We need a free-standing check-in kiosk for truck and bus depots. Before each shift the driver stands at it alone. It identifies him by card and face, takes an alcohol breath test and his blood pressure, and then tests his reactions: light signals that he answers with his hands at a steering wheel and with his feet on two pedals. It prints a slip and reports to our server. Today a dispatcher does this by eye at five in the morning, and nobody trusts the result. Plan on 100 a year.

It has to stay under 1.9 m high, 750 mm wide and 700 mm deep, and under 70 kg so two people can place it. Drivers aren't gentle: allow for a 300 N pull on the wheel towards the driver, 29 N·m twisting it against its end, 500 N stamped on either pedal, and 200 N leaned on the blood pressure unit. We may drill the depot's floor. The wheel should turn at least 75° each way and come back to straight ahead by itself. Reaction times must be good to 10 ms.

It runs on 220 V from a standard IEC appliance cord, 35 W on average, with a wired network socket. The halls are indoors, 10 to 35 °C, and get wiped down wet. Arms run from 200 to 320 mm round. The driver must be able to stop the arm squeeze with his free hand, and it must let go if the power fails. No mouthpieces to hand out, and nobody should put his lips on anything. A weak puff must not count as a test. Our technician needs to reach the electronics with the kiosk standing in place; drivers must not get in without a key or tool.

The designer's answer:

**What tips it over**

The pull on the wheel governs the structure. A standing driver wants the wheel at about 1.14 m, so 300 N there makes 342 N·m. Could weight alone hold that? At the full 70 kg, with the centre of gravity 200 mm behind the front feet, the kiosk tips at 687 × 0.2 / 1.14 = 120 N. Using all 700 mm of depth for a 350 mm lever gives 211 N. Neither is enough, so the kiosk is bolted to the floor.

The parts as drawn add up to a little over 60 kg. I reckon with 55 kg here, because weight helps. The feet stand 480 mm apart front to rear, and the pull lifts each rear foot with (342 − 540 × 0.2) / 0.48 / 2 = 244 N, or 289 N if the driver pulls at the top of the rim, 145 mm higher. Each M12 levelling foot has a flat lug for an M8 floor anchor. The lugs point in under the base, so nobody trips on them.

The base is a 6 mm S235 plate, 490 × 585 mm, and at about 13 kg it is also the ballast. Two 2 mm skirts stiffen it. The pedals stand directly on this plate, in notches of the column's floor, so a stamp never loads the cabinet. If a 200 mm wide strip of the plate alone carried 500 N midway between feet 400 mm apart, it would see 50 N·m / 1,200 mm³ = 42 MPa, against 235 MPa yield.

**The cabinet**

At 100 a year, moulded shells would never pay for their tools. A tube frame with hung panels would need the same sheets and a frame besides. I choose a welded shell of folded sheet, 330 × 240 mm: 1.5 mm DC01 walls, two shelves that tie them together, and a deck on top. The sheets are laser cut, folded where they need it, and powder coated. Six M8 studs hold it to the base.

The head is a separate folded box on four M5 studs, so it can be wired on a bench. It carries the 10.1 inch touchscreen, camera, card reader, slip printer and breath port. The orange hood over it is ABS, with vacuum formed wings and roof that need only simple tools. Its visor runs 160 mm past the face and carries a small lamp for the camera. Two opal acrylic panels low on the column, each lit by its own switched strip, give the light signals.

**A wheel that finds its centre**

A motor could centre the wheel, but it would draw on the 35 W and go slack without power. A plain torsion spring has no torque at the centre, so friction would leave the wheel askew. I use a cam with a V between two lobes, and a spring arm that presses a roller into it. The spring pulls 29 N. The arm turns that into 56 N at the roller, and the cam into about 0.5 N·m from the first degree. Seals and dust felt should take about a tenth of that. The cam's torque peaks at about 1.1 N·m.

The shaft is C45, 20 mm, in a 6004 and a 6204 bearing 42 mm apart. A 300 N pull at the rim, 145 mm off the axis, loads each with 43.5 / 0.042 = 1.0 kN, against about 5 kN static capacity for the smaller one. The pull presses the housing's flange against a 3 mm channel that runs from wall to wall. For a pull at the side of the rim, the channel's weakest section, beside its 50.3 mm hole, sees 46 N·m / 748 mm³ = 62 MPa, where S235 yields at 235 MPa. A pull at the top of the rim bends the channel less but also twists it: 21.8 N·m on each side / 462 mm³ = 47 MPa in shear, of about 135 MPa.

At ±90° the cam's finger meets a rubber buffer 45 mm from the axis: 29 / 0.045 = 644 N. The same torque puts 2.9 kN on the hub's key, or 97 MPa on the aluminium keyway, which yields at about 240 MPa. A sleeve between the bearings runs in damping grease, so the wheel doesn't swing on.

The wheel is a bought sport wheel with six M5 screws on a 70 mm circle. It carries a red button at the hub and a green one on each spoke. With only half a turn in all, their cable needs no slip ring: it passes the shaft's 9 mm bore and hangs in a loop. A magnet on the shaft's end faces a contactless sensor across 2 mm, so the angle reading doesn't wear.

**Blood pressure**

I buy the arm-in monitor complete. Its pump, vent valve and measurement belong together, and developing them for 100 a year makes no sense. It takes arms from 180 to 350 mm round. The valve opens when power fails, and the stop key is on the flank by the free hand.

It stands on a 4 mm stainless bracket. With 200 N on the monitor's far edge, 246 mm from the wall, plus its own weight, the bracket's shelf alone would see 52 N·m / 325 mm³ = 160 MPa, against about 210 MPa yield. A rear gusset relieves it.

**Breath without a mouthpiece**

The driver blows at an open funnel. The breath crosses an 8 mm throat and strikes the far wall of a well, where spit drops into an 8 ml bowl. Only then does it rise through a filter to the alcohol cell and the blow sensor. A 3 mm jet behind them holds back a little pressure: 19 ml/s through it makes about 10 Pa. A weak puff or a clogged filter gives too little, and the test is refused. A small fan purges the path between drivers.

The aluminium block must stay above the breath's dew point. Its 6 W heater, over 0.023 m² at roughly 10 W/m²K, lifts it 26 K. In a 10 °C hall that is 36 °C, with the dew point at about 34 °C, which is thin. The block needs an insulating jacket, which isn't in the model yet. A UVC diode shines on the well and the filter's soiled side, but doesn't reach the funnel. So the funnel unscrews for washing. Finger flutes would let any driver take it out, so its rim slopes at 45° and has two holes for a face spanner, which tightens it with 2 N·m. Fingers pressed on it with 50 N, at a friction of 0.5, turn its edge with 50 × 0.5 × 0.014 = 0.35 N·m. That wouldn't loosen it even if creep in the acetal took half of its grip.

**Round pieces, prints and wiring**

Shaft, housing, hub, sleeve and breath fittings are turned. The awkward hollow shapes (exhaust duct, lamp box, cable guide, side blocks) are printed in PA12. Pedals, computer and supply are bought.

An enclosed 12 V, 75 W supply covers the 4.8 A peak while printing. An input board with its own controller times buttons and pedals, because a general computer can't promise milliseconds. Power rises in one rear corner and signals in the other, through grommets in the shelves and a 50 mm neck into the head. Keyed sockets on the head's junction board keep plain 12 V, switched loads, UVC and sensors apart.

**Building and reaching it**

Base and column are welded and coated, then bolted together. Light panels and pedals follow. The bearing unit goes in from the rear, and shaft and hub from the front. Lever, arm, spring and sensor follow from behind, then the ready-wired wheel. After the electronics tray and the mains panel come the finished head, the monitor and the door.

The locked rear door gives access to the tray, which comes out with its three boards. The head's screwed rear cover gives access to filter and bowl, and a switch there cuts the UVC. A plain paper door on the slip printer would open to any driver, so I buy the printer with a key lock beside it.

**Check against the brief**

- Size: met, 1,725 high, 656 wide over monitor and base, 615 deep; allowed are 1,900, 750 and 700.
- Mass: a little over 60 kg estimated, to be weighed.
- 300 N on the wheel: met on paper in channel and bearings, only with the feet anchored; the bought wheel and the column's joint to the base to be tested. Prying puts an estimated 1.1 kN on a rear anchor, to be tested in the depot's floor. Standing free, and reckoned at 55 kg, the kiosk tips at 84 N on the top of the rim or 95 N at the hub, so it must not be used before it is bolted down.
- 29 N·m on the wheel: met on paper in the hub's key. The lever's seat on the shaft's flats and the bending of the buffer screws have to be worked out; buffers and their screws to be tested.
- 500 N on a pedal: met on paper in the base plate; the bought pedals to be tested.
- 200 N on the monitor: met on paper in the bracket; its housing to be tested.
- Wheel travel: met, 90° each way for the 75° asked. Return to centre: to be tested with cold grease.
- Reaction times to 10 ms: to be tested.
- 35 W average: 23 W at 12 V is about 27 W at the mains, plus up to 7 W for the monitor. To be metered.
- Mains and network: met, C14 inlet and RJ45 coupler.
- Arm sizes: met, 180 to 350 mm covers 200 to 320 mm. Stop key and release without power: provided by the monitor, to be tested.
- No mouthpieces: met. Whether drivers keep their lips off the funnel, refusing weak puffs, and heating at 10 °C once the block has its jacket: to be tested.
- Wet wiping: deck and mains panel shed water; to be tested.
- Halls at 35 °C: not shown; the heat at the computer and at the head's boards has to be worked out, with a dusty fan filter.
- Access for the technician: met, by key at the door and by tool at the covers, if room is left behind the kiosk: the door is 275 mm wide and swings out past the base. Whether the depots have that room is still to be asked.
- Keeping drivers out: met on paper, by key at the rear door and the printer's paper door, by tool at the covers and the funnel.

design.py (build123d, millimetres) builds the pieces and their assembly, and ends with product, the parts list, where each made piece names the folder of its shop programs. Its other words: bodies: what moves as one, the first standing still; joins: how the copies of a body hold; joints: a tree, each at 0 in the pose drawn; stops: copies that meet at the end of a range; followers: pushed along until they touch; springs: their two ends; cables: drawn only; order: each copy with the way it comes from, and how far; show: about six seconds of the product at work; bends: pressed aside as the other moves; carries: the load of its use; yearly: how many are made in a year; spec: the ratings, loads, sizes and flows of such a product; drives: what moves each axis. Part 1 of 5:

FILE: design.py
"""Driver readiness screening kiosk: base, column, steering wheel, pedals, sensor head, hood and blood pressure monitor."""
import math
from functools import cache

from build123d import *


# Stock
THIN, SHEET, SKIRT_T, PLATE, SLAB = 1.2, 1.5, 2, 3, 6
ACRYLIC, LINER_T, SOFFIT_T = 3, 10, 2.5
HOOD_SHEET, HOOD_WALL = 3, 2.75  # before and after forming
CLEAR = {2.5: 2.9, 3: 3.4, 4: 4.5, 5: 5.5, 6: 6.6, 8: 9}  # ISO 273 clearance holes
PITCH = {2.5: 0.45, 3: 0.5, 4: 0.7, 5: 0.8, 6: 1, 8: 1.25, 12: 1.75}
CLINCH = {4: (5.4, 7.9, 2), 6: (8.7, 11, 4)}  # shank, body and height of a self-clinching nut
STANDOFF = {3: 4.2, 4: 7.1}
NUT = {3: (5.5, 2.4), 4: (7, 3.2), 5: (8, 4.7), 6: (10, 5.2), 8: (13, 6.8)}
THIN_NUT = {12: (18, 6), 16: (24, 8)}
INSERT_D, INSERT_L = 5, 8  # M4 heat-set insert
STUD_FOOT_D, STUD_FOOT = 8, 0.8  # flange of a weld stud
PANEL_PLAY = 0.3  # between a panel unit's threaded neck and its hole
SMALL_BUSH, MID_BUSH, LEAD_BUSH, SHELF_BUSH, HEAD_BUSH = 10, 16, 20, 40, 50  # holes for the grommets

# Base
HEIGHT = 1725
BASE_W, BASE_D, BASE_TOP, BASE_FRONT = 490, 585, 100, -250
BASE_REAR = BASE_FRONT + BASE_D
BASE_KNEE, BASE_TAIL_W, BASE_CORNER, BASE_EDGE = 15, 408, 30, 3
SKIRT_BOTTOM, SKIRT_INSET = 45, 2
SLOT_X, SLOT_Y, SLOT_L, SLOT_W = 212, 22, 56, 10
CORD_HOLE = (-198, 236)
FEET = [(s * x, y) for x, y in ((200, -200), (150, 280)) for s in (-1, 1)]  # rear pair
FOOT_D, FOOT_THREAD, FOOT_STEM, FOOT_BOSS_D, FOOT_BOSS_L, FOOT_RELIEF = 68, 12, 80, 25, 50, 20
FOOT_LUG, FOOT_LUG_W, FOOT_LUG_T = 48, 36, 6  # from the stem to the M8 floor anchor; the lugs point in under the base
COLUMN_BOLTS = [(x, y) for y in (-95, 0, 95) for x in (-145, 145)]

# Column
HALF, FRONT, DECK = 165, -120, 1290
REAR = 120
SILL, EAVES = BASE_TOP + PLATE, DECK - SHEET
DRIP, DRIP_LIP = 6, 10  # the top deck runs out over door and jambs and turns down
INNER = HALF - SHEET
RECESS, CHEEK_WALL, CHEEK_CORNER = 10, 1, 0.5  # square tube along the front edge of each wall, too narrow to fold
CHEEK = SHEET + RECESS
PANEL_Y = FRONT + RECESS
PANEL_BACK = PANEL_Y + SHEET
JAMB, REBATE = 25, 12
STOP_Y = REAR - REBATE
LIP_Y = STOP_Y - 1.5  # the door can be pushed in this far while its lock is turned
BAY_TOP = 395
BAY_BACK = 30
WINDOW_TOP, MULLION, WINDOW_CORNER = 832, 36, 25
LIGHT_X, LIGHT_W, LIGHT_DEPTH, LIGHT_LIP, LIGHT_FOOT = 84, 146, 35, 30, 24
LIGHT_Y = PANEL_BACK + ACRYLIC
LIGHT_STUD_X, LIGHT_STUD_Z, LIGHT_SCREW_Y, LAMP_LEAD_Z = 45, WINDOW_TOP + 20, LIGHT_DEPTH + 15, 455
SONAR_Z, SONAR_NECK = 1214, 20
SHELF_LEVELS, SHELF_FRONT, SHELF_LIP = (425, 925), -25, 15
TRUNK_X, TRUNK_Y = 110, 65  # power rises on the left, signals on the right
NECK_Y = 40
HEAD_BOLTS = [(x, y) for x in (-138, 138) for y in (-55, 62)]  # the nuts go on from inside the head
FAN, FAN_T, FAN_PITCH, FAN_Y, FAN_Z = 80, 25, 71.5, 35, 780  # 80 mm fan pattern
FILTER_T, FAN_SPACER_D, FAN_SPACER_L = 3, 7, 2.5
VENT_Z, VENT_W, VENT_PITCH = 540, 4, 8
MONITOR_BUSH, MONITOR_LEAD_D, MONITOR_LEAD_PITCH = (60, 888), 3.5, 5
CLIP_RISE, WHEEL_CLIP_Z, DOOR_CLIP = 4.5, 1120, (90, 640)  # tie mounts on the right wall
EARTH_AT = (-60, 300)

# Door and inlet panel
DOOR_GAP, DOOR_BOTTOM, DOOR_TOP = 2.5, 405, DECK - DRIP_LIP - 2
DOOR_HALF = HALF - JAMB - DOOR_GAP
JAMB_X = HALF - JAMB / 2
HINGE_X, HINGE_T, HINGE_L, HINGE_PITCH, HINGE_LEVELS = DOOR_HALF + DOOR_GAP / 2, 5, 44, 26, (540, 1160)
HINGE_REACH = JAMB_X - HINGE_X
LOCK_X, LOCK_Z, LOCK_D, LOCK_FLATS, LOCK_SQUARE, CAM_L, CAM_T = -112, 1000, 19, 16, 7, 42, 2.5
CAM_NOTCH = 4  # in the door's folded edge, where the cam sweeps over it
BUMPER_X, BUMPER_H, DOOR_PUSH = -110, 13, 0.3  # degrees that the door gives against its bumper
DOOR_EARTH, INLET_EARTH = (115, 500), (-35, 200)
INLET_BOTTOM, INLET_TOP, INLET_SCREW_Z = SILL + 2, DOOR_BOTTOM - 19, (135, 375)
FLASHING_Z, FLASHING_L, FLASHING_LEAN, FLASHING_GAP = DOOR_BOTTOM - 14, 22, 55, 1
INLET_AT, INLET_CUT, INLET_PITCH = (-80, 160), (47, 27.5), 40  # IEC 60320 C14 module
NETWORK_AT, NETWORK_NECK = (90, 160), 22
SUPPLY_AT, SUPPLY_SIZE, SUPPLY_PITCH = (20, 300), (97, 99, 30), 55
SOCKET_Y, SOCKET_PITCH = 45, 104

# Electronics tray
TRAY_W, TRAY_H, TRAY_Z, TRAY_LIP, TRAY_PITCH, TRAY_POST, BOARD_POST = 250, 340, 660, 12, 310, 14, 8
TRAY_Y = LIGHT_Y + LIGHT_DEPTH - THIN + TRAY_POST
BOARD_Y, BOARD_T, BOARD_CORNER = TRAY_Y + BOARD_POST, 1.6, 3
BOARD_SIZE, BOARD_AT, BOARD_PITCH = (140, 90), (0, 735), (130, 80)
COMPUTER_SIZE, COMPUTER_AT, COMPUTER_PITCH = (100, 72), (40, 600), (92, 64)  # Pico-ITX
CONVERTER_SIZE, CONVERTER_AT, CONVERTER_PITCH = (60, 36), (-70, 600), 52
# Middle of each socket on the input board, seen from its parts' side
PORTS = {"supply": (46, -36), "converter": (30, -36), "head power": (60, -14), "computer": (-2, -38), "teal pedal": (-34, -38), "grey pedal": (-48, -38),
         "fan": (-62, 16), "left lamp": (60, 16), "right lamp": (-62, -4), "wheel": (-48, 38), "angle": (-30, 38), "sonar": (-13, 38), "head": (25, 38)}

# Steering wheel
WHEEL_Z, WHEEL_TURN = 1140, 90
RIM_R, GRIP_D, GRIP_DEPTH, PAD_BACK, PAD_T = 145, 26, 29, 4, 21
SPOKE_T, SPOKE_END, SPOKE_LOW = 5, 129, -26
CORE_D = 12
HUB_D, HUB_PCD = 88, 70  # six M5 on the usual 70 circle of sport wheels
RED_D, RED_NECK, RED_TRAVEL = 52, 24, 3
GREEN_X, GREEN_NECK, GREEN_TRAVEL = 87, 16, 1.5
BUTTON_BOARD_D, BUTTON_SOCKET_Y = 40, 14
# Steering unit
SHAFT_D, SEAT_D = 20, 19.98  # a push fit in hub and bearings; the nut clamps hub, spacers, inner rings and lever against the collar
FRONT_D, FRONT_W, FRONT_RING = 42, 12, 27  # 6004, free to slide in its bore
REAR_D, REAR_W, REAR_RING = 47, 14, 28.6  # 6204, which locates the shaft
FLOAT, NIP = 1.1, 0.1  # room ahead of the front bearing; how far the rear one stands out for the stop plate to clamp it
DOUBLER_H, DOUBLER_LIP = 116, 22
HOUSING_D, HOUSING_L, HOUSING_LIP, SPIGOT_D, SPIGOT_L, FLANGE_D, FLANGE_T, FLANGE_PCD, CAP_PCD = 66, 58, 2, 50, 2.5, 98, 8, 82, 57
HOUSING_Y = PANEL_BACK + PLATE - SPIGOT_L
FRONT_BEARING_Y, PLATE_Y = HOUSING_Y + HOUSING_LIP + FLOAT, HOUSING_Y + HOUSING_L + NIP
SPACER_D, SPACER_BORE, SPACER_L = 26, 20.2, 13
SLEEVE_L = round(PLATE_Y - REAR_W - FRONT_BEARING_Y - FRONT_W, 1)
DRUM_D, DRUM_END = FRONT_D - 0.4, 4
HUB_L, HUB_FLANGE, HUB_NECK, CUP_D, CUP_L, NOTCH_W, NOTCH_DEPTH, HUB_TAP = 70, 12, 56, 48, 48, 6, 12, 10
HUB_Y = FRONT_BEARING_Y - SPACER_L - HUB_L
SPOKE_Y = HUB_Y - SPOKE_T
FELT_D, FELT_BORE, FELT_T = 42, 34, 8  # the hub brushes it by 0.1
KEY, KEY_L, KEY_SEAT, KEYWAY = 6, 18, 3.5, 12.8  # DIN 6885
COLLAR_D, COLLAR_L, SHAFT_BORE, TAIL_D, TAIL_L, TAIL_FLAT, TAIL_FLAT_L = 28, 4, 9, 13, 12, 0.5, 8
SHAFT_Y = HUB_Y + CUP_L - COLLAR_L
LEVER_Y = PLATE_Y + SPACER_L
FLATS_FROM = round(LEVER_Y - SHAFT_Y - 1, 1)
SEAT_END = FLATS_FROM + SLAB
SHAFT_THREAD, SHAFT_PITCH, SHAFT_FLATS, THREAD_END, WEDGE_T = 16, 1.5, 16, SEAT_END + 15, 3.4
SHAFT_L = THREAD_END + TAIL_L
KEY_Z = COLLAR_L + (HUB_L - CUP_L) / 2
LEVER_W, LEVER_L, LOBE_R, LOBE_X, LOBE_DROP, NOTCH_R, LEVER_HOLES = 16, 55, 25, 10, 6, 3, [(-21, -8), (21, -8)]
BUFFER_D, BUFFER_L, BUFFER_X = 18, 14, 45
BUFFERS = [(s * BUFFER_X, (LEVER_W + BUFFER_D) / 2) for s in (-1, 1)]
ROLLER_D, ROLLER_W, ROLLER_RING, ROLLER_GAP = 19, 6, 10.2, 1  # 626
ROLLER_AT = (0, math.sqrt((LOBE_R + ROLLER_D / 2) ** 2 - LOBE_X ** 2) - LOBE_DROP)
PIVOT_AT, ARM_POST_AT, ANCHOR_AT, ARM_W, ARM_LIFT = (70, 35), (-66, 37), (-66, -82), 14, 14
PIVOT_D, PIVOT_PLAY, ARM_BUSH_D, ARM_FLOAT, WIDE_WASHER_T = 10, 0.05, 16, 0.5, 1.6  # the float takes up the 0.3 by which the arm's plate scatters
ARM_RISE = SPACER_L + ROLLER_GAP
POST_D, POST_SHANK, POST_NECK, POST_REACH = 8, 5, 4, ARM_RISE / 2
SPRING_Y = PLATE_Y + SLAB + POST_REACH
SPRING_WIRE, SPRING_D = 1.4, 12  # EN 10270-1 DH, wound just open
HOOK_REACH = (POST_NECK + SPRING_WIRE) / 2  # a hook bears on the far side of its post's neck; the spring's lengths run to the middle of that wire
# 29 N at the centre and 54 N at the stops: the wheel leaves the centre at 0.5 N m and takes 1.1 N m at most
CENTRING = dict(wire=SPRING_WIRE, outer=SPRING_D, active_coils=44, free_length=85, fitted_length=ARM_POST_AT[1] - ANCHOR_AT[1] + 2 * HOOK_REACH)
GUIDE_D, GUIDE_SOCKET, GUIDE_L, GUIDE_BEND, GUIDE_STRAIGHT, GUIDE_BOSS, GUIDE_SCREW_Z = 24, 11, 23, 12, 3, 15, -6
TONGUE_W, TONGUE_T, TONGUE_L, TIE_AT, TIE_W, WHEEL_LEAD_D = 10, 3, 32, 24, 2.5, 3
TONGUE_Z = GUIDE_STRAIGHT + GUIDE_BEND - SHAFT_BORE / 2
MAGNET_D, MAGNET_T, SENSOR_GAP, ANGLE_SENSOR, ANGLE_PITCH = 10, 3, 2, (32, 20, 8), 24
GUIDE_Y = SHAFT_Y + SHAFT_L
BRIDGE_Y = GUIDE_Y + GUIDE_L + SENSOR_GAP + ANGLE_SENSOR[2]
BRIDGE_T, BRIDGE_W, BRIDGE_RISE, BRIDGE_FOOT, BRIDGE_FOOT_Y = 2, 34, 68, (68, 16), 84
# Four ISO 2338 m6 dowels, tight in the stop plate, and the sensor's spigot keep the sensor within 0.3 of the shaft's axis
DOWEL_D, DOWEL_L, DOWEL_SLIP, DOWEL_DEPTH, SENSOR_PILOT, PILOT_PLAY = 4, 10, 4.05, 7, 8, 0.02
DOWEL_SLOT_L, DOWEL_SLOT_DEPTH = 5, 5  # the second dowel of each pair sits in a slot that points at the first, so their distance is free
BRIDGE_SCREWS, BRIDGE_DOWELS = ([(-x, BRIDGE_FOOT_Y), (x, BRIDGE_FOOT_Y)] for x in (9, 26))
HOUSING_DOWELS = [(-CAP_PCD / 2, 0), (CAP_PCD / 2, 0)]

# Pedals, two bought foot switches: places and sizes from the heel
TEAL = dict(x=-56, heel=-207, length=175, heel_w=56, toe_w=82, shoulder=108, corner=12, crease=50, heights=(18, 42, 53), hinge=26, boss=32, lug=-11)
GREY = dict(x=65, heel=-161, length=126, heel_w=50, toe_w=62, shoulder=70, corner=6, crease=48, heights=(17, 40, 46), hinge=16, boss=27, lug=-13)
PEDAL_TURN, SOLE, PIN_Z, PEDAL_WALL, PIN_D, PIN_HOLE, LUG_X, LUG_R = 10, 6, 12, 4, 6, 6.1, 20, 5
CASE_FROM, CASE_END, CASE_H, TOE_SCREW, TOE_THREAD, FLOOR_GAP = 16, 12, 10, 24, 9, 2
GREY_SOLE_W, TREAD_RIM_W, TREAD_RIM_H = GREY["toe_w"] + 7, 4.5, 0.8
PEDAL_LEAD, PEDAL_LEAD_D = (11, 9.5), 4

# Head
HEAD_REAR, HEAD_LIP = 80, 20
ROOF_T = 15
HEAD_TOP = HEIGHT - ROOF_T
BROW_FROM, BROW_TO, BROW_Y = 1657, 1683, FRONT - 13
SCREEN_Z, SCREEN_WINDOW = 1580, (234, 140)
SCREEN_FRAME, SCREEN_DEPTH, GASKET_T, GASKET_FITTED = (250, 152), 22, 3, 2
BAR_T, BAR_W, BAR_LEG, BAR_STUD, BAR_END, BAR_PITCH = 2, 40, 127, 137.5, 144, 70
CAMERA_Z, CAMERA_HOLE, CAMERA_PITCH, CAMERA_POST = 1479, 16, 28, 12
PORT_Z, FUNNEL_D, FUNNEL_LIP, FUNNEL_THREAD, FUNNEL_L, FUNNEL_BORE = 1423, 28, 4, 14, 14, 7
SPANNER_HOLE, SPANNER_PITCH = 3.2, 22  # for a face spanner with 3 mm pins
GRILLE_X, GRILLE_Z, GRILLE_HOLE, GRILLE_PITCH, GRILLE_ROWS = 116, 1437, 3.5, 10, (2, *(3, 4) * 6, 3, 2)
SPEAKER_PITCH = 82
MODULE_X, MODULE_Z = 94, 1348
PRINTER_FACE, PRINTER_CUT, PRINTER_DEPTH, STIRRUP_W, STIRRUP_PITCH = (112, 68), (103, 57), 50, 56, 36
STIRRUP_RISE = PRINTER_DEPTH - SHEET - GASKET_FITTED
READER_FACE, READER_T, READER_PITCH, SENSOR_POST = (105, 61), 4, (48, 30), 6
# The reader's antenna lies in front of the steel, on ferrite, in a pocket of the window; only its socket passes the face
ANTENNA, ANTENNA_T, FERRITE_T, ANTENNA_SOCKET_X, ANTENNA_SOCKET_L, ANTENNA_HOLE = (96, 52), 0.8, 0.5, -36, 6, 10
READER_POCKET, POCKET_CORNER, POCKET_DEPTH = [size + 1 for size in ANTENNA], 3.5, 1.7
THERMO_Z, THERMO_HOLE, THERMO_PITCH, LAMP_Z, MIC_Z = 1350, 10, 24, 1330, 1321
COVER_LEVELS = (1335, 1480, 1665)  # uneven, so that the cover fits only one way up
COVER_X = HALF - HEAD_LIP / 2 - 1
# Breath block and the units on the head's walls
BLOCK, BLOCK_OVER, BLOCK_L, THROAT_D, PLENUM_D, PLENUM_L = 40, 30, 105, 8, 32, 6
BLOCK_RISE = (BLOCK_OVER - BLOCK / 2) / 2  # the block's middle, the fan and the duct lie so far over the port
PORT_WASHER_D, PORT_WASHER_T = 30, 2.5
BLOCK_STUDS, BLOCK_FOOT_Z, BLOCK_FOOT_PITCH = [(-14, -45), (14, -45)], 12, 20
WELL_Z, CELL_Z, SIDE_PORT, UNIT_PITCH, SEAL_D, SEAL_DEPTH, BLOCK_TAP = 42, 76, 6, 32, 11, 1.2, 8
# The trap: a well with the drip bowl under it and the filter as its ceiling; heights from the port's axis
WELL_D, FILTER_SEAT, CHAMBER_Y = 22, 8, 14
FILTER_D, DISC_T, FILTER_SQUEEZE, RECESS_D, RECESS_DEPTH = 25, 1.5, 0.2, 25.2, 1
BOWL_THREAD, BOWL_PITCH, BOWL_THREAD_L, BOWL_TAP, BOWL_RELIEF, KNOB_D, KNOB_L = 30, 1.5, 10, 12, 3, 36, 14  # of bowl and cap alike
BOWL_L, BOWL_BORE, BOWL_DEPTH, BOWL_ROOM, CAP_NECK, CAP_DEPTH, CAP_WINDOW = 14, 24, 18, 14.5, 26, 10, 6
JET_THREAD, JET_L, JET_TAP, JET_BORE = 8, 6, 9, 3
CHAMBER_D = JET_THREAD - PITCH[JET_THREAD]
HEATER, HEATER_T, HEATER_Z = 40, 2, 84
PURGE_T, PURGE_PITCH, DUCT_D, DUCT_PORT = 10, 32, 24, 35
BARB_D, BARB_Z, HOSE_D, HOSE_BORE, PUMP_INLET, PUMP_PORTS, PUMP_PITCH = 3, 7, 4.5, 2.5, 13, 18, 44
UNIT_Y, UNIT_PITCH_Z, UPPER_UNIT_Z = 10, 64, 1590
JUNCTION_Z, JUNCTION_SIZE, JUNCTION_PITCH, PIN_PITCH = 1420, (70, 110), (60, 100), 2.5
# Middle of each keyed socket on the head junction, seen from its parts' side: 12 V, the loom, switched loads and sensors each have a column
HEAD_PORTS = {"hub": (-26, 38), "amplifier": (-26, 26), "display": (-26, 14), "heater": (-26, 2), "printer": (-26, -14), "head power": (-26, -30),
              "loom": (-7, 0),
              "face lamp": (11, 41), "purge fan": (11, 20), "uvc": (11, 4), "cover switch": (11, -14), "pump": (11, -32),
              "cell": (26, 32), "blow": (26, 17), "thermometer": (26, -20), "status": (26, -31), "microphone": (26, -40)}
# These two-wire plugs use their two lowest pins; their number of ways keeps them out of the plain 12 V sockets, and the interlock's two out of all others
KEYED_WAYS = {"face lamp": 3, "purge fan": 3, "pump": 3, "uvc": 4, "cover switch": 5}
HEAD_EARTH, COVER_SWITCH_AT = (30, 1400), (-75, 55)

# Hood
WING_T, BOSS_D = 12.5, 20
BOSS_L = WING_T - HOOD_WALL
HOOD_DRAFT, HOOD_EDGE, TRIM_GAP = 3, 5, 0.2
WING_BOTTOM, WING_FRONT, WING_KNEE, VISOR = 1305, FRONT - 22, 1617, -280
HOOD_GAP = 1  # between formed pieces
WING_TOP = HEAD_TOP - HOOD_GAP
HOOD_REAR = HEAD_REAR + 12
WING_X = HALF + LINER_T
HOOD_HALF = WING_X + WING_T
WING_BOSSES = [(-58, 1340), (-85, 1670), (45, 1505)]
ROOF_BOSSES = [(x, y) for x in (-120, 120) for y in (-85, 40)]
EAR_T, EAR_H, EAR_Z = 30, 120, 1526
EAR_Y, EAR_L, EAR_PITCH = -30, 100, 80
LANTERN_W, LANTERN_L, LANTERN_H, LANTERN_PITCH, PRINT_WALL = 136, 100, 26, 104, 2.5
LANTERN_Y, LANTERN_LEAD_Z = BROW_Y - 2 - LANTERN_L / 2, HEAD_TOP - 14
LAMP_OPENING, LAMP_OPENING_Z, LAMP_LAP, FACE_LAMP_L, FACE_LAMP_AT, FACE_LAMP_TILT, LAMP_RIB_H = (104, 12), 12, 3, 100, (-38, 15), 17, 22

# Blood pressure monitor and its bracket
SHELF_TOP, BRACKET_FRONT, BRACKET_BACK, BRACKET_END, BRACKET_LIP, GUSSET_W, GUSSET_H = 905, -100, 33, -360, 20, 58, 138
BRACKET_T, BRACKET_BEND, BRACKET_CORNER, BRACKET_RELIEF = 4, 5, 8, 2
BRACKET_BOLTS = [(-70, 985), (-5, 985), (58, 950), (58, 1010)]
MONITOR_X, MONITOR_Y = -323, -48
MONITOR_SCREWS = [(x, y) for x in (-24, 24) for y in (-34, 48)]
MONITOR_BASE_W, MONITOR_BASE_L, MONITOR_BASE_H, MONITOR_BACK, MONITOR_WALL = 116, 144, 47, 56, 3
MOUTH, TILT, MOUTH_R, CUFF_R, CUFF_END_R = (0, -117, 249), 40, 71, 56, 42
# Sections of the barrel along its axis: place, half width, depth under and height over the axis, fullness above and below
BARREL = [(0, 81, 84, 84, 2, 2), (70, 85, 111, 85, 2.3, 2.4), (140, 88, 139, 85, 3, 2.9), (210, 87, 150, 85, 3.6, 3), (280, 82, 150, 85, 3.6, 3)]
CHAMBER_FROM, CHAMBER_L, CHAMBER_W, CHAMBER_BACK, CUFF_TRAVEL = 48, 100, 62, 81, 27.5  # for arms of 180 to 350 round
BLADDER_T, BLADDER_WALL, BLADDER_FROM, BLADDER_TAP, CUFF_HOSE_Y, CUFF_HOSE_HOLE = 4, 0.8, 30, 4.5, -60, 14
CHAMBER_ANGLES, CUFF_TAPER, BLADDER_R = (90, 210, 330), CHAMBER_FROM + CHAMBER_L + 8, CUFF_R + BLADDER_T
# The display stands out of the right flank and the cuff's latch out of the left; places as across, over and along the barrel's axis
DISPLAY_AT, DISPLAY_SIZE, DISPLAY_SLANT, DISPLAY_FRAME, DISPLAY_T = (90, 3, 112), (120, 66), 3, 6, 1.5
STOP_KEY_AT, STOP_KEY_D, STOP_KEY_RISE, STOP_KEY_TRAVEL = (-38, -12), 20, 2, 1.5
DISPLAY_LEAD = (48, 15)
LATCH_AT, LATCH_SIZE = (-81, -46, 61), (30, 16)

UP, DOWN, AHEAD, BACK, LEFT, RIGHT = (0, 0, 1), (0, 0, -1), (0, -1, 0), (0, 1, 0), (-1, 0, 0), (1, 0, 0)
LOW, HIGH = (Align.CENTER, Align.CENTER, Align.MIN), (Align.CENTER, Align.CENTER, Align.MAX)
CUT, KEEP = Mode.SUBTRACT, Mode.INTERSECT
FLIP = Rot(180, 0, 0)


def facing(way, x=0, y=0, z=0):
    """A place whose z points the given way; on a wall its y points up."""
    return Plane((x, y, z), Vector(RIGHT) if way[2] else Vector(UP).cross(Vector(way)), way).location


def lift(z):
    return Pos(0, 0, z)


def corners(w, h, at=(0, 0)):
    return [(at[0] + i * w / 2, at[1] + j * h / 2) for i in (-1, 1) for j in (-1, 1)]


def pair(dx, dy=0, at=(0, 0)):
    return [(at[0] + s * dx / 2, at[1] + s * dy / 2) for s in (-1, 1)]


def ring(d, count, start=45):
    return [(d / 2 * math.cos(a), d / 2 * math.sin(a)) for a in (math.radians(start + k * 360 / count) for k in range(count))]


def both_sides(right):
    """The outline of which the right half is given, from the bottom up."""
    return [*right, *((-x, y) for x, y in reversed(right) if x)]


def outline(points, plane=Plane.XY):
    """A polygon; a third number on a corner is its radius."""
    with BuildSketch(plane) as sketch:
        turning = sum(a[0] * b[1] - a[1] * b[0] for a, b in zip(points, [*points[1:], points[0]]))
        Polygon(*[p[:2] for p in (points if turning > 0 else points[::-1])], align=None)
        for x, y, radius in (p for p in points if len(p) > 2):
            fillet(sketch.vertices().sort_by_distance((x, y, 0))[0], radius)
    return sketch.sketch


def folded(plane, path, t=SHEET, radius=None):
    """The section of a folded sheet that lies to the left of path; bends have an inside radius of one thickness."""
    radius = radius or t
    ways = [(Vector(b) - Vector(a)).normalized() for a, b in zip(path, path[1:])]
    near, far = [], []
    for point, before, after in zip(path, [ways[0], *ways], [*ways, ways[-1]]):
        across = Vector(UP).cross(before + after) * (t / (1 + before.dot(after)))
        turn = before.cross(after).Z
        radii = [(), ()] if abs(turn) < 1e-6 else [(radius + t,), (radius,)][::1 if turn > 0 else -1]
        near.append((*point, *radii[0]))
        far.append((point[0] + across.X, point[1] + across.Y, *radii[1]))
    return outline(near + far[::-1], plane)


def holes(plane, *groups):
    """Circles; each group is a diameter and its places."""
    with BuildSketch(plane) as sketch:
        for d, places in groups:
            with Locations(*places):
                Circle(d / 2)
    return sketch.sketch


def vents(plane, at, lengths):
    """A stack of slots that no finger passes."""
    with BuildSketch(plane) as sketch:
        for k, length in enumerate(lengths):
            with Locations((at[0], at[1] + (k - (len(lengths) - 1) / 2) * VENT_PITCH)):
                SlotOverall(length, VENT_W)
    return sketch.sketch


def turned(*profile):
    """A body of revolution about z from its half section, as radius and height."""
    with BuildPart() as part:
        revolve(outline(profile, Plane.XZ), Axis.Z)
    return part.part


def tube(d, bore, length, edge=0.0):
    if not edge:
        return turned((bore / 2, 0), (d / 2, 0), (d / 2, length), (bore / 2, length))
    return turned((bore / 2 + edge, 0), (d / 2 - edge, 0), (d / 2, edge), (d / 2, length - edge), (d / 2 - edge, length),
                  (bore / 2 + edge, length), (bore / 2, length - edge), (bore / 2, edge))


def pan(width, length, lip, t):
    """A sheet under z = 0 with its four edges folded down."""
    with BuildPart() as part:
        for plane, span, run in ((Plane.XZ, width, length), (Plane.YZ, length, width)):
            extrude(folded(plane, [(span / 2, -lip), (span / 2, 0), (-span / 2, 0), (-span / 2, -lip)], t), run / 2 - 2 * t, both=True)
    return part.part


# ---------------------------------------------------------------- base

def pedal_screws(pedal):
    return [(pedal["x"], pedal["heel"] + y) for y in (pedal["lug"], pedal["length"] - TOE_SCREW)]


HEEL_SCREWS, TOE_SCREWS = zip(pedal_screws(TEAL), pedal_screws(GREY))


def make_base_plate():
    """The thick top of the base is the kiosk's ballast. Its slots pass a 50 mm transport strap; the floor anchors go through the feet."""
    side = [(BASE_W / 2, BASE_FRONT, BASE_CORNER), (BASE_W / 2, BASE_KNEE), (BASE_TAIL_W / 2, BASE_REAR, BASE_CORNER)]
    with BuildPart() as part:
        extrude(outline([*side, *((-x, *rest) for x, *rest in reversed(side))]), SLAB)
        fillet(part.faces().sort_by(Axis.Z)[-1].edges(), BASE_EDGE)
        with BuildSketch():
            with Locations(*pair(2 * SLOT_X, at=(0, SLOT_Y))):
                SlotOverall(SLOT_L, SLOT_W, rotation=90)
        extrude(amount=SLAB, mode=CUT)
        extrude(holes(Plane.XY, (CLEAR[8], COLUMN_BOLTS), (MID_BUSH, [CORD_HOLE]), (4, HEEL_SCREWS), (CLEAR[4], TOE_SCREWS)), SLAB, mode=CUT)
    return part.part


def skirt(path):
    with BuildPart() as part:
        extrude(folded(Plane.XY, path, SKIRT_T, BASE_CORNER - SKIRT_INSET - SKIRT_T), BASE_TOP - SLAB - SKIRT_BOTTOM)
    return part.part


def make_front_skirt():
    x, y = BASE_W / 2 - SKIRT_INSET, BASE_FRONT + SKIRT_INSET
    return skirt([(-x, BASE_KNEE), (-x, y), (x, y), (x, BASE_KNEE)])


def make_rear_skirt():
    x, tail, y = BASE_W / 2 - SKIRT_INSET, BASE_TAIL_W / 2 - SKIRT_INSET, BASE_REAR - SKIRT_INSET
    return skirt([(x, BASE_KNEE + 0.3), (tail, y), (-tail, y), (-x, BASE_KNEE + 0.3)])


def make_foot_boss():
    """A weld nut so long that a spanner reaches the foot's lock nut under the skirt"""
    with BuildPart() as part:
        Cylinder(FOOT_BOSS_D / 2, FOOT_BOSS_L, align=LOW)
        chamfer(part.edges().filter_by(GeomType.CIRCLE), 0.5)
        Hole(FOOT_THREAD / 2)
        Cylinder(FOOT_THREAD / 2 + 0.5, FOOT_RELIEF, align=LOW, mode=CUT)
    return part.part


# ---------------------------------------------------------------- column

def make_column_floor():
    """Notched for the pedals, which stand on the base."""
    with BuildPart() as part:
        with BuildSketch():
            RectangleRounded(2 * HALF, REAR - FRONT, PLATE)
            for pedal, width in ((TEAL, TEAL["toe_w"]), (GREY, GREY_SOLE_W)):
                with Locations((pedal["x"], pedal["heel"] + pedal["length"] / 2)):
                    RectangleRounded(width + 2 * FLOOR_GAP, pedal["length"] + 2 * FLOOR_GAP, PLATE, mode=CUT)
        extrude(amount=PLATE)
        extrude(holes(Plane.XY, (8, COLUMN_BOLTS)), PLATE, mode=CUT)
    return part.part


def side_blank():
    """The right wall with its door jamb."""
    with BuildPart() as part:
        extrude(folded(Plane.XY, [(0, FRONT), (0, REAR), (-JAMB, REAR), (-JAMB, STOP_Y)]), EAVES - SILL)
        extrude(holes(JAMB_PLANE, (CLINCH[4][0], [(JAMB_X - HALF, z) for z in INLET_SCREW_Z])), SHEET, mode=CUT)
    return part.part


JAMB_PLANE, WALL_PLANE = Plane(facing(AHEAD, 0, REAR, -SILL)), Plane(facing(RIGHT, 0, 0, -SILL))
HINGE_HOLES = [z + s * HINGE_PITCH / 2 for z in HINGE_LEVELS for s in (-1, 1)]
FAN_HOLES, FAN_SLOTS = corners(FAN_PITCH, FAN_PITCH, (FAN_Y, FAN_Z)), (34, 54, 66, 72, 74, 72, 66, 54, 34)


def make_right_side():
    with BuildPart() as part:
        add(side_blank())
        extrude(holes(JAMB_PLANE, (CLINCH[4][0], [(JAMB_X - HALF, z) for z in HINGE_HOLES])), SHEET, mode=CUT)
        extrude(holes(WALL_PLANE, (4, FAN_HOLES)), -SHEET, mode=CUT)
        extrude(vents(WALL_PLANE, (FAN_Y, FAN_Z), FAN_SLOTS), -SHEET, mode=CUT)
    return part.part


def make_left_side():
    with BuildPart() as part:
        add(mirror(side_blank(), Plane.YZ, mode=Mode.PRIVATE))
        extrude(holes(WALL_PLANE, (CLEAR[6], BRACKET_BOLTS), (LEAD_BUSH, [MONITOR_BUSH])), SHEET, mode=CUT)
        extrude(vents(WALL_PLANE, (FAN_Y, VENT_Z), [FAN] * 9), SHEET, mode=CUT)
    return part.part


def make_cheek():
    with BuildPart() as part:
        with BuildSketch():
            RectangleRounded(RECESS, RECESS, CHEEK_CORNER)
            Rectangle(RECESS - 2 * CHEEK_WALL, RECESS - 2 * CHEEK_WALL, mode=CUT)
        extrude(amount=EAVES - SILL)
    return part.part


def make_front_panel():
    """The panel behind the wheel runs down between the white panels as their mullion."""
    foot, top, window = BAY_TOP - SHEET - WHEEL_Z, EAVES - WHEEL_Z, WINDOW_TOP - WHEEL_Z
    side = [(MULLION / 2, foot), (MULLION / 2, window, WINDOW_CORNER), (INNER, window), (INNER, top)]
    with BuildPart() as part:
        extrude(outline([*side, *((-x, *rest) for x, *rest in reversed(side))]), SHEET)
        extrude(holes(Plane.XY, (SPACER_D + 4, [(0, 0)]), (SONAR_NECK + PANEL_PLAY, [(0, SONAR_Z - WHEEL_Z)])), SHEET, mode=CUT)
    return part.part


LIGHT_SCREWS = [(side * LIGHT_X + s * LIGHT_STUD_X, LIGHT_Y + LIGHT_SCREW_Y) for side in (-1, 1) for s in (-1, 1)]
PEDAL_BUSHES = [(p["x"] + PEDAL_LEAD[0], SILL + 17) for p in (TEAL, GREY)]


def make_pedal_bay():
    x, top = HALF - CHEEK + SHEET, BAY_TOP - SILL
    with BuildPart() as part:
        extrude(folded(Plane.XY, [(x, PANEL_Y), (x, BAY_BACK), (-x, BAY_BACK), (-x, PANEL_Y)]), top - 2 * SHEET)
        extrude(folded(Plane.YZ, [(BAY_BACK, 0), (BAY_BACK, top), (PANEL_BACK, top)]), x - 2 * SHEET, both=True)
        extrude(holes(Plane(facing(AHEAD, 0, BAY_BACK, -SILL)), (SMALL_BUSH, PEDAL_BUSHES)), SHEET, mode=CUT)
        extrude(holes(Plane.XY.offset(top), (CLINCH[4][0], LIGHT_SCREWS)), -SHEET, mode=CUT)
    return part.part


def make_wheel_doubler():
    """A channel from wall to wall that takes the driver's pull"""
    h = DOUBLER_H / 2
    with BuildPart() as part:
        extrude(folded(Plane.YZ, [(-h, DOUBLER_LIP), (-h, 0), (h, 0), (h, DOUBLER_LIP)], PLATE, 4), INNER, both=True)
        extrude(holes(Plane.XY, (SPIGOT_D + 0.3, [(0, 0)]), (6, ring(FLANGE_PCD, 4))), PLATE, mode=CUT)
    return part.part


DOUBLER_AT = (-6, 982)


def make_bracket_doubler():
    """Backs the left wall where the monitor's bracket is bolted on"""
    with BuildPart() as part:
        extrude(outline([(-100, -81, 6), (-26, -81, 6), (-26, -50, 6), (88, -50, 8), (88, 50, 8), (-100, 50, 8)]), PLATE)
        extrude(holes(Plane.XY, (CLINCH[6][0], [(y - DOUBLER_AT[0], z - DOUBLER_AT[1]) for y, z in BRACKET_BOLTS])), PLATE, mode=CUT)
    return part.part


SHELF_Y = (SHELF_FRONT + LIP_Y) / 2


def make_shelf():
    """Ties the walls together; the upper one carries the door's bumper"""
    with BuildPart() as part:
        add(pan(2 * INNER, LIP_Y - SHELF_FRONT, SHELF_LIP, THIN))
        extrude(holes(Plane(origin=(0, -SHELF_Y, 0)), (SHELF_BUSH, pair(2 * TRUNK_X, at=(0, TRUNK_Y))), (CLINCH[4][0], pair(SOCKET_PITCH, at=(0, SOCKET_Y)))),
                -THIN, mode=CUT)
    return part.part


def make_top_deck():
    """A lid on walls, jambs and front panel; its rear lip drips clear of the door. The neck's grommet closes the joint with the head's floor"""
    with BuildPart() as part:
        extrude(folded(Plane.YZ, [(REAR + DRIP, -DRIP_LIP), (REAR + DRIP, 0), (FRONT, 0)]), HALF, both=True)
        extrude(holes(Plane.XY, (HEAD_BUSH, [(0, NECK_Y)]), (5, HEAD_BOLTS)), -SHEET, mode=CUT)
    return part.part


def make_white_panel():
    with BuildPart() as part:
        with BuildSketch():
            RectangleRounded(LIGHT_W + 8, WINDOW_TOP + LIGHT_LIP + 3 - BAY_TOP, 2, align=(Align.CENTER, Align.MIN))
        extrude(amount=ACRYLIC)
        extrude(holes(Plane.XY, (CLEAR[8], pair(2 * LIGHT_STUD_X, at=(0, LIGHT_STUD_Z - BAY_TOP)))), ACRYLIC, mode=CUT)
    return part.part


TRAY_LEVELS = (TRAY_Z - TRAY_PITCH / 2, TRAY_Z + TRAY_PITCH / 2)


def make_light_box():
    """Presses a white panel to the front and carries its lamp strip"""
    x, back, top = LIGHT_W / 2, LIGHT_DEPTH - THIN, WINDOW_TOP + 5 - BAY_TOP
    with BuildPart() as part:
        extrude(folded(Plane.YZ, [(0, top + LIGHT_LIP - 5), (0, top), (back, top), (back, 0), (back + LIGHT_FOOT, 0)], THIN), x - 2 * THIN, both=True)
        extrude(folded(Plane.XY.offset(2 * THIN), [(x, 0), (x, LIGHT_DEPTH), (-x, LIGHT_DEPTH), (-x, 0)], THIN), top - 3 * THIN)
        extrude(holes(Plane(facing(AHEAD, 0, THIN, -BAY_TOP)), (CLEAR[4], pair(2 * LIGHT_STUD_X, at=(0, LIGHT_STUD_Z)))), THIN, mode=CUT)
        extrude(holes(Plane(facing(AHEAD, 0, LIGHT_DEPTH, -BAY_TOP)), (STANDOFF[4], [(0, z) for z in TRAY_LEVELS]), (SMALL_BUSH, [(0, LAMP_LEAD_Z)])), THIN,
                mode=CUT)
        extrude(holes(Plane.XY, (CLEAR[4], pair(2 * LIGHT_STUD_X, at=(0, LIGHT_SCREW_Y)))), THIN, mode=CUT)
    return part.part


TRAY_POSTS = corners(*BOARD_PITCH, BOARD_AT) + corners(*COMPUTER_PITCH, COMPUTER_AT) + pair(CONVERTER_PITCH, at=CONVERTER_AT)


def make_electronics_tray():
    """Comes out through the door with its three boards"""
    x = TRAY_W / 2
    with BuildPart() as part:
        extrude(folded(Plane.XY, [(-x, TRAY_LIP), (-x, 0), (x, 0), (x, TRAY_LIP)], THIN), TRAY_H / 2, both=True)
        extrude(holes(Plane(facing(AHEAD, 0, THIN, -TRAY_Z)), (CLEAR[4], corners(2 * LIGHT_X, TRAY_PITCH, (0, TRAY_Z))), (STANDOFF[3], TRAY_POSTS)), THIN,
                mode=CUT)
    return part.part


def bare_board(size, pitch):
    with BuildPart() as part:
        with BuildSketch():
            RectangleRounded(*size, BOARD_CORNER)
        extrude(amount=BOARD_T)
        extrude(holes(Plane.XY, (3.2, corners(*pitch))), BOARD_T, mode=CUT)
    return part.part


def make_input_board():
    """Times the buttons and pedals, reads the sensors and switches the small loads"""
    return bare_board(BOARD_SIZE, BOARD_PITCH)


DOOR_Z, INLET_Z = (DOOR_BOTTOM + DOOR_TOP) / 2, (INLET_BOTTOM + INLET_TOP) / 2


def make_door():
    """The service door at the rear"""
    skin = Plane(origin=(0, -DOOR_Z, 0))
    with BuildPart() as part:
        add(pan(2 * DOOR_HALF, DOOR_TOP - DOOR_BOTTOM, REBATE, THIN))
        extrude(holes(skin, (CLINCH[4][0], [(HINGE_REACH - HINGE_X, z) for z in HINGE_HOLES]), (4, [(-DOOR_EARTH[0], DOOR_EARTH[1])])), -THIN, mode=CUT)
        with BuildSketch(skin):
            with Locations((-LOCK_X, LOCK_Z)):
                Circle((LOCK_D + PANEL_PLAY) / 2)
                Rectangle(LOCK_FLATS + PANEL_PLAY, 2 * LOCK_D, mode=KEEP)
        extrude(amount=-THIN, mode=CUT)
        with BuildSketch(Plane.YZ.offset(DOOR_HALF)):
            with Locations((LOCK_Z - DOOR_Z, -REBATE)):
                RectangleRounded(2 * CAM_L, 2 * CAM_NOTCH, 2)
        extrude(amount=-THIN, mode=CUT)
    return part.part


INLET_PANEL_SCREWS = [(s * JAMB_X, z) for s in (-1, 1) for z in INLET_SCREW_Z]


def make_inlet_panel():
    """Closes the mains compartment and carries the supply; its top leans in under the door"""
    skin, lean, knee = Plane(origin=(0, -INLET_Z, 0)), math.radians(FLASHING_LEAN), FLASHING_Z - INLET_Z
    flashing = [(INLET_TOP - INLET_Z, 0), (knee, 0), (knee + FLASHING_L * math.cos(lean), FLASHING_L * math.sin(lean))]
    with BuildPart() as part:
        with BuildSketch():
            RectangleRounded(2 * HALF - 6, INLET_TOP - INLET_BOTTOM, 4)
        extrude(amount=THIN)
        extrude(folded(Plane.YZ, flashing, THIN), HALF - JAMB - FLASHING_GAP, both=True)
        with BuildSketch(skin):
            with Locations(INLET_AT):
                RectangleRounded(*INLET_CUT, 1)
        extrude(amount=THIN, mode=CUT)
        extrude(holes(skin, (CLEAR[4], INLET_PANEL_SCREWS), (NETWORK_NECK + PANEL_PLAY, [NETWORK_AT]), (4, [INLET_EARTH]),
                      (CLEAR[3], pair(0, INLET_PITCH, INLET_AT) + pair(0, SUPPLY_PITCH, SUPPLY_AT))), THIN, mode=CUT)
        for x in (-95, 105):
            extrude(vents(skin, (x, 345), [50] * 5), THIN, mode=CUT)
    return part.part


def make_fan_filter():
    """Felt pad between the slots and the fan"""
    with BuildPart() as part:
        with BuildSketch():
            RectangleRounded(FAN + 6, FAN + 6, 5)
        extrude(amount=FILTER_T)
        extrude(holes(Plane.XY, (FAN_SPACER_D + 0.2, corners(FAN_PITCH, FAN_PITCH))), FILTER_T, mode=CUT)
    return part.part


def make_fan_grille():
    """Keeps the felt out of the fan's blades"""
    with BuildPart() as part:
        with BuildSketch():
            RectangleRounded(FAN + 6, FAN + 6, 5)
        extrude(amount=THIN)
        extrude(vents(Plane.XY, (0, 0), FAN_SLOTS), THIN, mode=CUT)
        extrude(holes(Plane.XY, (CLEAR[4], corners(FAN_PITCH, FAN_PITCH))), THIN, mode=CUT)
    return part.part


def make_monitor_bracket():
    """A shelf with a low rear lip that rises into a gusset; shelf and gusset each have a flange on the column."""
    reach, lip_end, bend = BRACKET_END + HALF, MONITOR_X + HALF + 15, BRACKET_T + BRACKET_BEND
    tab_low, tab_high = BRACKET_BOLTS[2][1] - SHELF_TOP - 18, BRACKET_BOLTS[3][1] - SHELF_TOP + 18
    with BuildPart() as part:
        extrude(folded(Plane.XZ.offset(-BRACKET_FRONT), [(reach, -BRACKET_T), (0, -BRACKET_T), (0, 100)], BRACKET_T, BRACKET_BEND),
                BRACKET_FRONT - BRACKET_BACK + bend + BRACKET_RELIEF)
        extrude(folded(Plane.YZ.offset(lip_end), [(0, -BRACKET_T), (BRACKET_BACK, -BRACKET_T), (BRACKET_BACK, BRACKET_LIP)], BRACKET_T, BRACKET_BEND),
                -lip_end - bend)
        with BuildSketch(Plane.XZ.offset(-BRACKET_BACK)):
            with BuildLine():
                Polyline((-GUSSET_W, BRACKET_LIP), (-bend, BRACKET_LIP), (-bend, GUSSET_H), (-22, GUSSET_H))
                shoulder = TangentArc((-22, GUSSET_H), (-38, GUSSET_H - 10), tangent=(-1, 0))
                flank = TangentArc(shoulder @ 1, (-52, 85), tangent=shoulder % 1)
                TangentArc(flank @ 1, (-GUSSET_W, BRACKET_LIP), tangent=flank % 1)
            make_face()
        extrude(amount=BRACKET_T, dir=AHEAD)
        extrude(folded(Plane.XY.offset(tab_low), [(-20, BRACKET_BACK - BRACKET_T), (0, BRACKET_BACK - BRACKET_T), (0, BRACKET_BACK + 42)], BRACKET_T,
                       BRACKET_BEND),
                tab_high - tab_low)
        ends = [e for e in part.edges().filter_by(Axis.Z) if e.center().X < reach + 1]
        flanges = [e for e in part.edges().filter_by(Axis.X) if e.center().X > -BRACKET_T and abs(e.length - BRACKET_T) < 0.01
                   and (e.center().Y > BRACKET_BACK + 40 or e.center().Z > 99 and e.center().Y < BRACKET_BACK - bend + 1)]
        fillet(ends + flanges, BRACKET_CORNER)
        extrude(holes(Plane(facing(RIGHT, 0, 0, -SHELF_TOP)), (CLEAR[6], BRACKET_BOLTS)), -BRACKET_T, mode=CUT)
        extrude(holes(Plane(origin=(MONITOR_X + HALF, MONITOR_Y, 0)), (CLEAR[4], MONITOR_SCREWS)), -BRACKET_T, mode=CUT)
    return part.part


# ---------------------------------------------------------------- steering wheel; z runs along the shaft, to the rear

def wheel_core():
    """The aluminium spokes and rim core of the bought wheel; z = 0 is the front of the spokes."""
    with BuildPart() as part:
        with BuildSketch():
            Circle(HUB_D / 2)
            add(outline(both_sides([(SPOKE_END - 3, SPOKE_LOW), (RIM_R - 2, SPOKE_LOW + 4), (RIM_R, 11), (SPOKE_END, 13), (110, 17), (72, 28), (25, 35)])))
        extrude(amount=SPOKE_T)
        fillet([e for e in part.edges().filter_by(Axis.Z) if abs(e.center().Y) > 20 and abs(e.center().X) < 40], 20)
        with BuildSketch(Plane.XY.offset(SPOKE_T - CORE_D)):
            Circle(RIM_R + CORE_D / 4)
            Circle(RIM_R - CORE_D / 2, mode=CUT)
        extrude(amount=CORE_D)
        extrude(holes(Plane.XY, (RED_NECK + PANEL_PLAY, [(0, 0)]), (GREEN_NECK + PANEL_PLAY, pair(2 * GREEN_X)), (CLEAR[5], ring(HUB_PCD, 6, 90))), SPOKE_T,
                mode=CUT)
    return part.part


def wheel_rim():
    """Skinned polyurethane foam, moulded over the core, with a thumb pad at each spoke."""
    pad = [(102, SPOKE_LOW - 2, 6), (120, SPOKE_LOW - 2, 12), (128, -50), (137, -46), (141, 32), (133, 34), (128, 17, 7), (104, 21, 8)]
    with BuildPart() as thumb:
        extrude(outline(pad, Plane.XY.offset(SPOKE_T + 3)), -PAD_T)
        fillet(thumb.edges().group_by(Axis.Z)[0], 4)
    with BuildPart() as part:
        add([thumb.part, mirror(thumb.part, Plane.YZ, mode=Mode.PRIVATE)])
        with BuildSketch(Plane.YZ):
            with Locations((RIM_R, -PAD_BACK)):
                SlotOverall(GRIP_DEPTH, GRIP_D, rotation=90)
        revolve(axis=Axis.Z)
        add(wheel_core(), mode=CUT)
    return part.part

HUB_OUTSIDE = [(HUB_D / 2 - 0.5, 0), (HUB_D / 2, 0.5), (HUB_D / 2, HUB_FLANGE + 2), (HUB_NECK / 2, HUB_FLANGE + 14), (HUB_NECK / 2, HUB_L - 1),
               (HUB_NECK / 2 - 1, HUB_L)]
HUB_INSIDE = [(CUP_D / 2 + 0.5, 0), (CUP_D / 2, 0.5), (CUP_D / 2, CUP_L), (SHAFT_D / 2 + 0.8, CUP_L), (SHAFT_D / 2, CUP_L + 0.8), (SHAFT_D / 2, HUB_L)]


def make_wheel_hub():
    """A cup for the red button and the plug, keyed to the shaft; its notches pass the thumb buttons' leads, so the wheel goes on ready wired"""
    with BuildPart() as part:
        add(turned(*HUB_OUTSIDE, *HUB_INSIDE[::-1]))
        with Locations((KEYWAY / 2, 0, CUP_L)):
            Box(KEYWAY, KEY, HUB_L - CUP_L, align=LOW, mode=CUT)
        extrude(holes(Plane.XY, (5, ring(HUB_PCD, 6, 90))), HUB_TAP, mode=CUT)
        extrude(holes(Plane.XY, (5 - PITCH[5], ring(HUB_PCD, 6, 90))), HUB_TAP + 2, mode=CUT)
        Box(HUB_D, NOTCH_W, NOTCH_DEPTH, align=LOW, mode=CUT)
    return part.part


RELIEF_D, RELIEF_L = 13.8, 3
SHAFT_OUTSIDE = [(COLLAR_D / 2 - 0.5, 0), (COLLAR_D / 2, 0.5), (COLLAR_D / 2, COLLAR_L), (SEAT_D / 2, COLLAR_L), (SEAT_D / 2, SEAT_END - 1),
                 (SHAFT_D / 2 - 0.6, SEAT_END),
                 (RELIEF_D / 2, SEAT_END), (RELIEF_D / 2, SEAT_END + RELIEF_L), (SHAFT_THREAD / 2, SEAT_END + RELIEF_L), (SHAFT_THREAD / 2, THREAD_END - 1.5),
                 (TAIL_D / 2, THREAD_END), (TAIL_D / 2, SHAFT_L - 0.5), (TAIL_D / 2 - 0.5, SHAFT_L)]


def make_steering_shaft():
    """Bored right through for the buttons' cable and its plug; the flat on its tail clocks the cable guide"""
    with BuildPart() as part:
        add(turned(*SHAFT_OUTSIDE, (SHAFT_BORE / 2 + 0.5, SHAFT_L), (SHAFT_BORE / 2, SHAFT_L - 0.9), (SHAFT_BORE / 2, 1), (SHAFT_BORE / 2 + 1, 0)))
        with BuildSketch(Plane.YZ.offset(SHAFT_D / 2 - KEY_SEAT)):
            with Locations((0, KEY_Z)):
                SlotOverall(KEY_L, KEY, rotation=90)
        extrude(amount=KEY, mode=CUT)
        with Locations(*[(s * (SHAFT_FLATS / 2 + 2), 0, FLATS_FROM) for s in (-1, 1)]):
            Box(4, SHAFT_D, SEAT_END - FLATS_FROM, align=LOW, mode=CUT)
        with Locations((TAIL_D / 2, 0, SHAFT_L + GUIDE_SCREW_Z)):
            Box(2 * TAIL_FLAT, TAIL_D, TAIL_FLAT_L, mode=CUT)
    return part.part


HOUSING_OUTSIDE = [(SPIGOT_D / 2 - 0.5, 0), (SPIGOT_D / 2, 0.5), (SPIGOT_D / 2, SPIGOT_L), (FLANGE_D / 2 - 0.5, SPIGOT_L), (FLANGE_D / 2, SPIGOT_L + 0.5),
                   (FLANGE_D / 2, SPIGOT_L + FLANGE_T - 0.5), (FLANGE_D / 2 - 0.5, SPIGOT_L + FLANGE_T), (HOUSING_D / 2, SPIGOT_L + FLANGE_T),
                   (HOUSING_D / 2, HOUSING_L - 0.5), (HOUSING_D / 2 - 0.5, HOUSING_L)]
REAR_SEAT = HOUSING_L + NIP - REAR_W
HOUSING_INSIDE = [(FRONT_D / 2 - 3, 0), (FRONT_D / 2 - 3, HOUSING_LIP), (FRONT_D / 2, HOUSING_LIP), (FRONT_D / 2, REAR_SEAT - 0.5), (FRONT_D / 2 + 0.3, REAR_SEAT),
                  (REAR_D / 2, REAR_SEAT), (REAR_D / 2, HOUSING_L - 0.8), (REAR_D / 2 + 0.5, HOUSING_L)]
CAP_TAP = 12


def dowel_seats(plane, places):
    """A round hole that locates, and a slot that only clocks"""
    hole, slot = places
    with BuildSketch(plane) as sketch:
        with Locations(hole):
            Circle(DOWEL_SLIP / 2)
        with Locations(slot):
            SlotOverall(DOWEL_SLOT_L, DOWEL_SLIP)
    return sketch.sketch


def make_bearing_housing():
    """Two H7 bores in line: the 6204 lies between a shoulder and the stop plate, and the 6004 finds its own place"""
    with BuildPart() as part:
        add(turned(*HOUSING_OUTSIDE, *HOUSING_INSIDE[::-1]))
        extrude(holes(Plane.XY, (CLEAR[6], ring(FLANGE_PCD, 4))), SPIGOT_L + FLANGE_T, mode=CUT)
        extrude(holes(Plane.XY.offset(HOUSING_L), (4, ring(CAP_PCD, 4))), -CAP_TAP, mode=CUT)
        extrude(holes(Plane.XY.offset(HOUSING_L), (4 - PITCH[4], ring(CAP_PCD, 4))), -CAP_TAP - 2, mode=CUT)
        extrude(dowel_seats(Plane.XY.offset(HOUSING_L), HOUSING_DOWELS), -DOWEL_SLOT_DEPTH, mode=CUT)
        extrude(holes(Plane.XY.offset(HOUSING_L), (DOWEL_SLIP, HOUSING_DOWELS[:1])), -DOWEL_DEPTH, mode=CUT)
    return part.part


def make_shaft_spacer():
    return tube(SPACER_D, SPACER_BORE, SPACER_L, 0.3)


SLEEVE_END = [(SPACER_D / 2 - 0.3, 0), (SPACER_D / 2, 0.3), (SPACER_D / 2, DRUM_END), (DRUM_D / 2 - 0.5, DRUM_END), (DRUM_D / 2, DRUM_END + 0.5)]
SLEEVE_OUTSIDE = [*SLEEVE_END, *((r, SLEEVE_L - z) for r, z in reversed(SLEEVE_END))]
SLEEVE_MOUTH = 0.8


def make_bearing_sleeve():
    """Its drum centres it in the housing until the shaft is in, and runs in damping grease (25 Pa s, 0.15 N m s) that stills the wheel"""
    r = SHAFT_D / 2
    return turned(*SLEEVE_OUTSIDE, (r + SLEEVE_MOUTH, SLEEVE_L), (r, SLEEVE_L - SLEEVE_MOUTH), (r, SLEEVE_MOUTH), (r + SLEEVE_MOUTH, 0))


def make_dust_ring():
    return tube(FELT_D, FELT_BORE, FELT_T)


def make_stop_plate():
    """Clamps the rear bearing and carries the two buffers, the centring arm's pivot, the spring's anchor and the sensor bridge"""
    (anchor_x, anchor_y), (pivot_x, pivot_y), top, half = ANCHOR_AT, PIVOT_AT, BRIDGE_FOOT_Y + 10, BRIDGE_FOOT[0] / 2 + 1
    edge = [(anchor_x - 14, anchor_y - 4, 6), (anchor_x + 4, anchor_y - 14, 6), (-20, -38, 30), (26, -38, 25), (pivot_x + 22, pivot_y - 2, 12),
            (pivot_x, pivot_y + 16, 12), (half, pivot_y + 16, 12), (half, top, 6), (-half, top, 6), (-half, 46, 15),
            (-BUFFER_X - 14, 26, 12), (-42, -18, 40)]
    with BuildPart() as part:
        extrude(outline(edge), SLAB)
        extrude(holes(Plane.XY, (REAR_D - 6, [(0, 0)]), (CLEAR[4], ring(CAP_PCD, 4)), (6, [*BUFFERS, PIVOT_AT]), (4, BRIDGE_SCREWS), (POST_SHANK, [ANCHOR_AT]),
                      (DOWEL_D, HOUSING_DOWELS + BRIDGE_DOWELS)), SLAB, mode=CUT)
    return part.part


def lever_plate(stock):
    """Two lobes that meet in a V for the roller, and a finger for the buffers; stock is left all round for the mill."""
    with BuildPart() as part:
        with BuildSketch() as cam:
            with Locations(*pair(2 * LOBE_X, at=(0, -LOBE_DROP))):
                Circle(LOBE_R + stock)
            RectangleRounded(LEVER_W + 2 * stock, LEVER_L + stock, 2 + stock, align=(Align.CENTER, Align.MAX))
            fillet(cam.vertices().sort_by_distance((0, LOBE_R, 0))[0], NOTCH_R - stock)
            fillet([v for v in cam.vertices() if abs(v.Y + LOBE_DROP + LOBE_R) < 1], 6 - stock)
        extrude(amount=SLAB)
        with BuildSketch():
            Circle(SHAFT_D / 2 + 0.15)
            Rectangle(SHAFT_FLATS + 0.3, 2 * SHAFT_D, mode=KEEP)
        extrude(amount=SLAB, mode=CUT)
        extrude(holes(Plane.XY, (CLEAR[6], LEVER_HOLES)), SLAB, mode=CUT)
    return part.part


def make_steering_lever():
    """A centring cam on the shaft's flats; its two holes hold it on the mill"""
    return lever_plate(0)


def make_centring_arm():
    """The spring draws it down, and its roller into the cam's V"""
    (post_x, post_y), (pivot_x, pivot_y), half = ARM_POST_AT, PIVOT_AT, ARM_W / 2
    low, high, dip = post_y - half, post_y + half, ROLLER_AT[1] - 8
    edge = [(post_x - half, low, 6), (-16, low, 8), (-6, dip, 6), (6, dip, 6), (16, low, 8), (pivot_x - 14, low, 8), (pivot_x - 6, pivot_y - 10, 8),
            (pivot_x + 10, pivot_y - 10, 9), (pivot_x + 10, high, 9), (post_x - half, high, 6)]
    with BuildPart() as part:
        extrude(outline(edge), SLAB)
        extrude(holes(Plane.XY, (PIVOT_D, [PIVOT_AT]), (6, [ROLLER_AT]), (POST_SHANK, [ARM_POST_AT])), SLAB, mode=CUT)
    return part.part


ARM_BUSH_L, ARM_BUSH_BORE, JOURNAL_R = ARM_RISE + SLAB + ARM_FLOAT, 6.2, (PIVOT_D - PIVOT_PLAY) / 2
ARM_BUSH = [(ARM_BUSH_D / 2, 0), (ARM_BUSH_D / 2, ARM_RISE), (JOURNAL_R, ARM_RISE), (JOURNAL_R, ARM_BUSH_L - 0.3), (JOURNAL_R - 0.3, ARM_BUSH_L)]


def make_arm_bush():
    """The screw clamps it to the stop plate and leaves the arm free on its journal"""
    return turned(*ARM_BUSH, (ARM_BUSH_BORE / 2, ARM_BUSH_L), (ARM_BUSH_BORE / 2, 0))


def post_profile(reach):
    """A pin pressed in 0.03 tight, with a neck for the spring's hook at reach above its shoulder."""
    shank, r = POST_SHANK / 2 + 0.015, POST_D / 2
    return [(shank - 0.4, 0.5 - SLAB), (shank, 1.3 - SLAB), (shank, 0), (r, 0), (r, reach - 5.5), (POST_NECK / 2, reach - 5.5), (POST_NECK / 2, reach + 5.5),
            (r, reach + 5.5), (r, reach + 7), (r - 0.5, reach + 7.5)]


ANCHOR_POST = post_profile(POST_REACH)


def solid_of(profile):
    return turned((0, profile[0][1]), *profile, (0, profile[-1][1]))


def make_anchor_post():
    return solid_of(ANCHOR_POST)


def make_centring_spring():
    length, hook_r = CENTRING["fitted_length"], (SPRING_D - SPRING_WIRE) / 2
    coils_from = hook_r + POST_D / 4
    with BuildPart() as part:
        with BuildSketch(Plane.XY.offset(coils_from)):
            Circle(SPRING_D / 2)
            Circle(SPRING_D / 2 - SPRING_WIRE, mode=CUT)
        extrude(amount=length - 2 * coils_from)
        with Locations((0, 0, hook_r), (0, 0, length - hook_r)):
            Torus(hook_r, SPRING_WIRE / 2, rotation=(90, 0, 0))
        split(bisect_by=Plane.XY, keep=Keep.TOP)
        split(bisect_by=Plane.XY.offset(length), keep=Keep.BOTTOM)
    return part.part
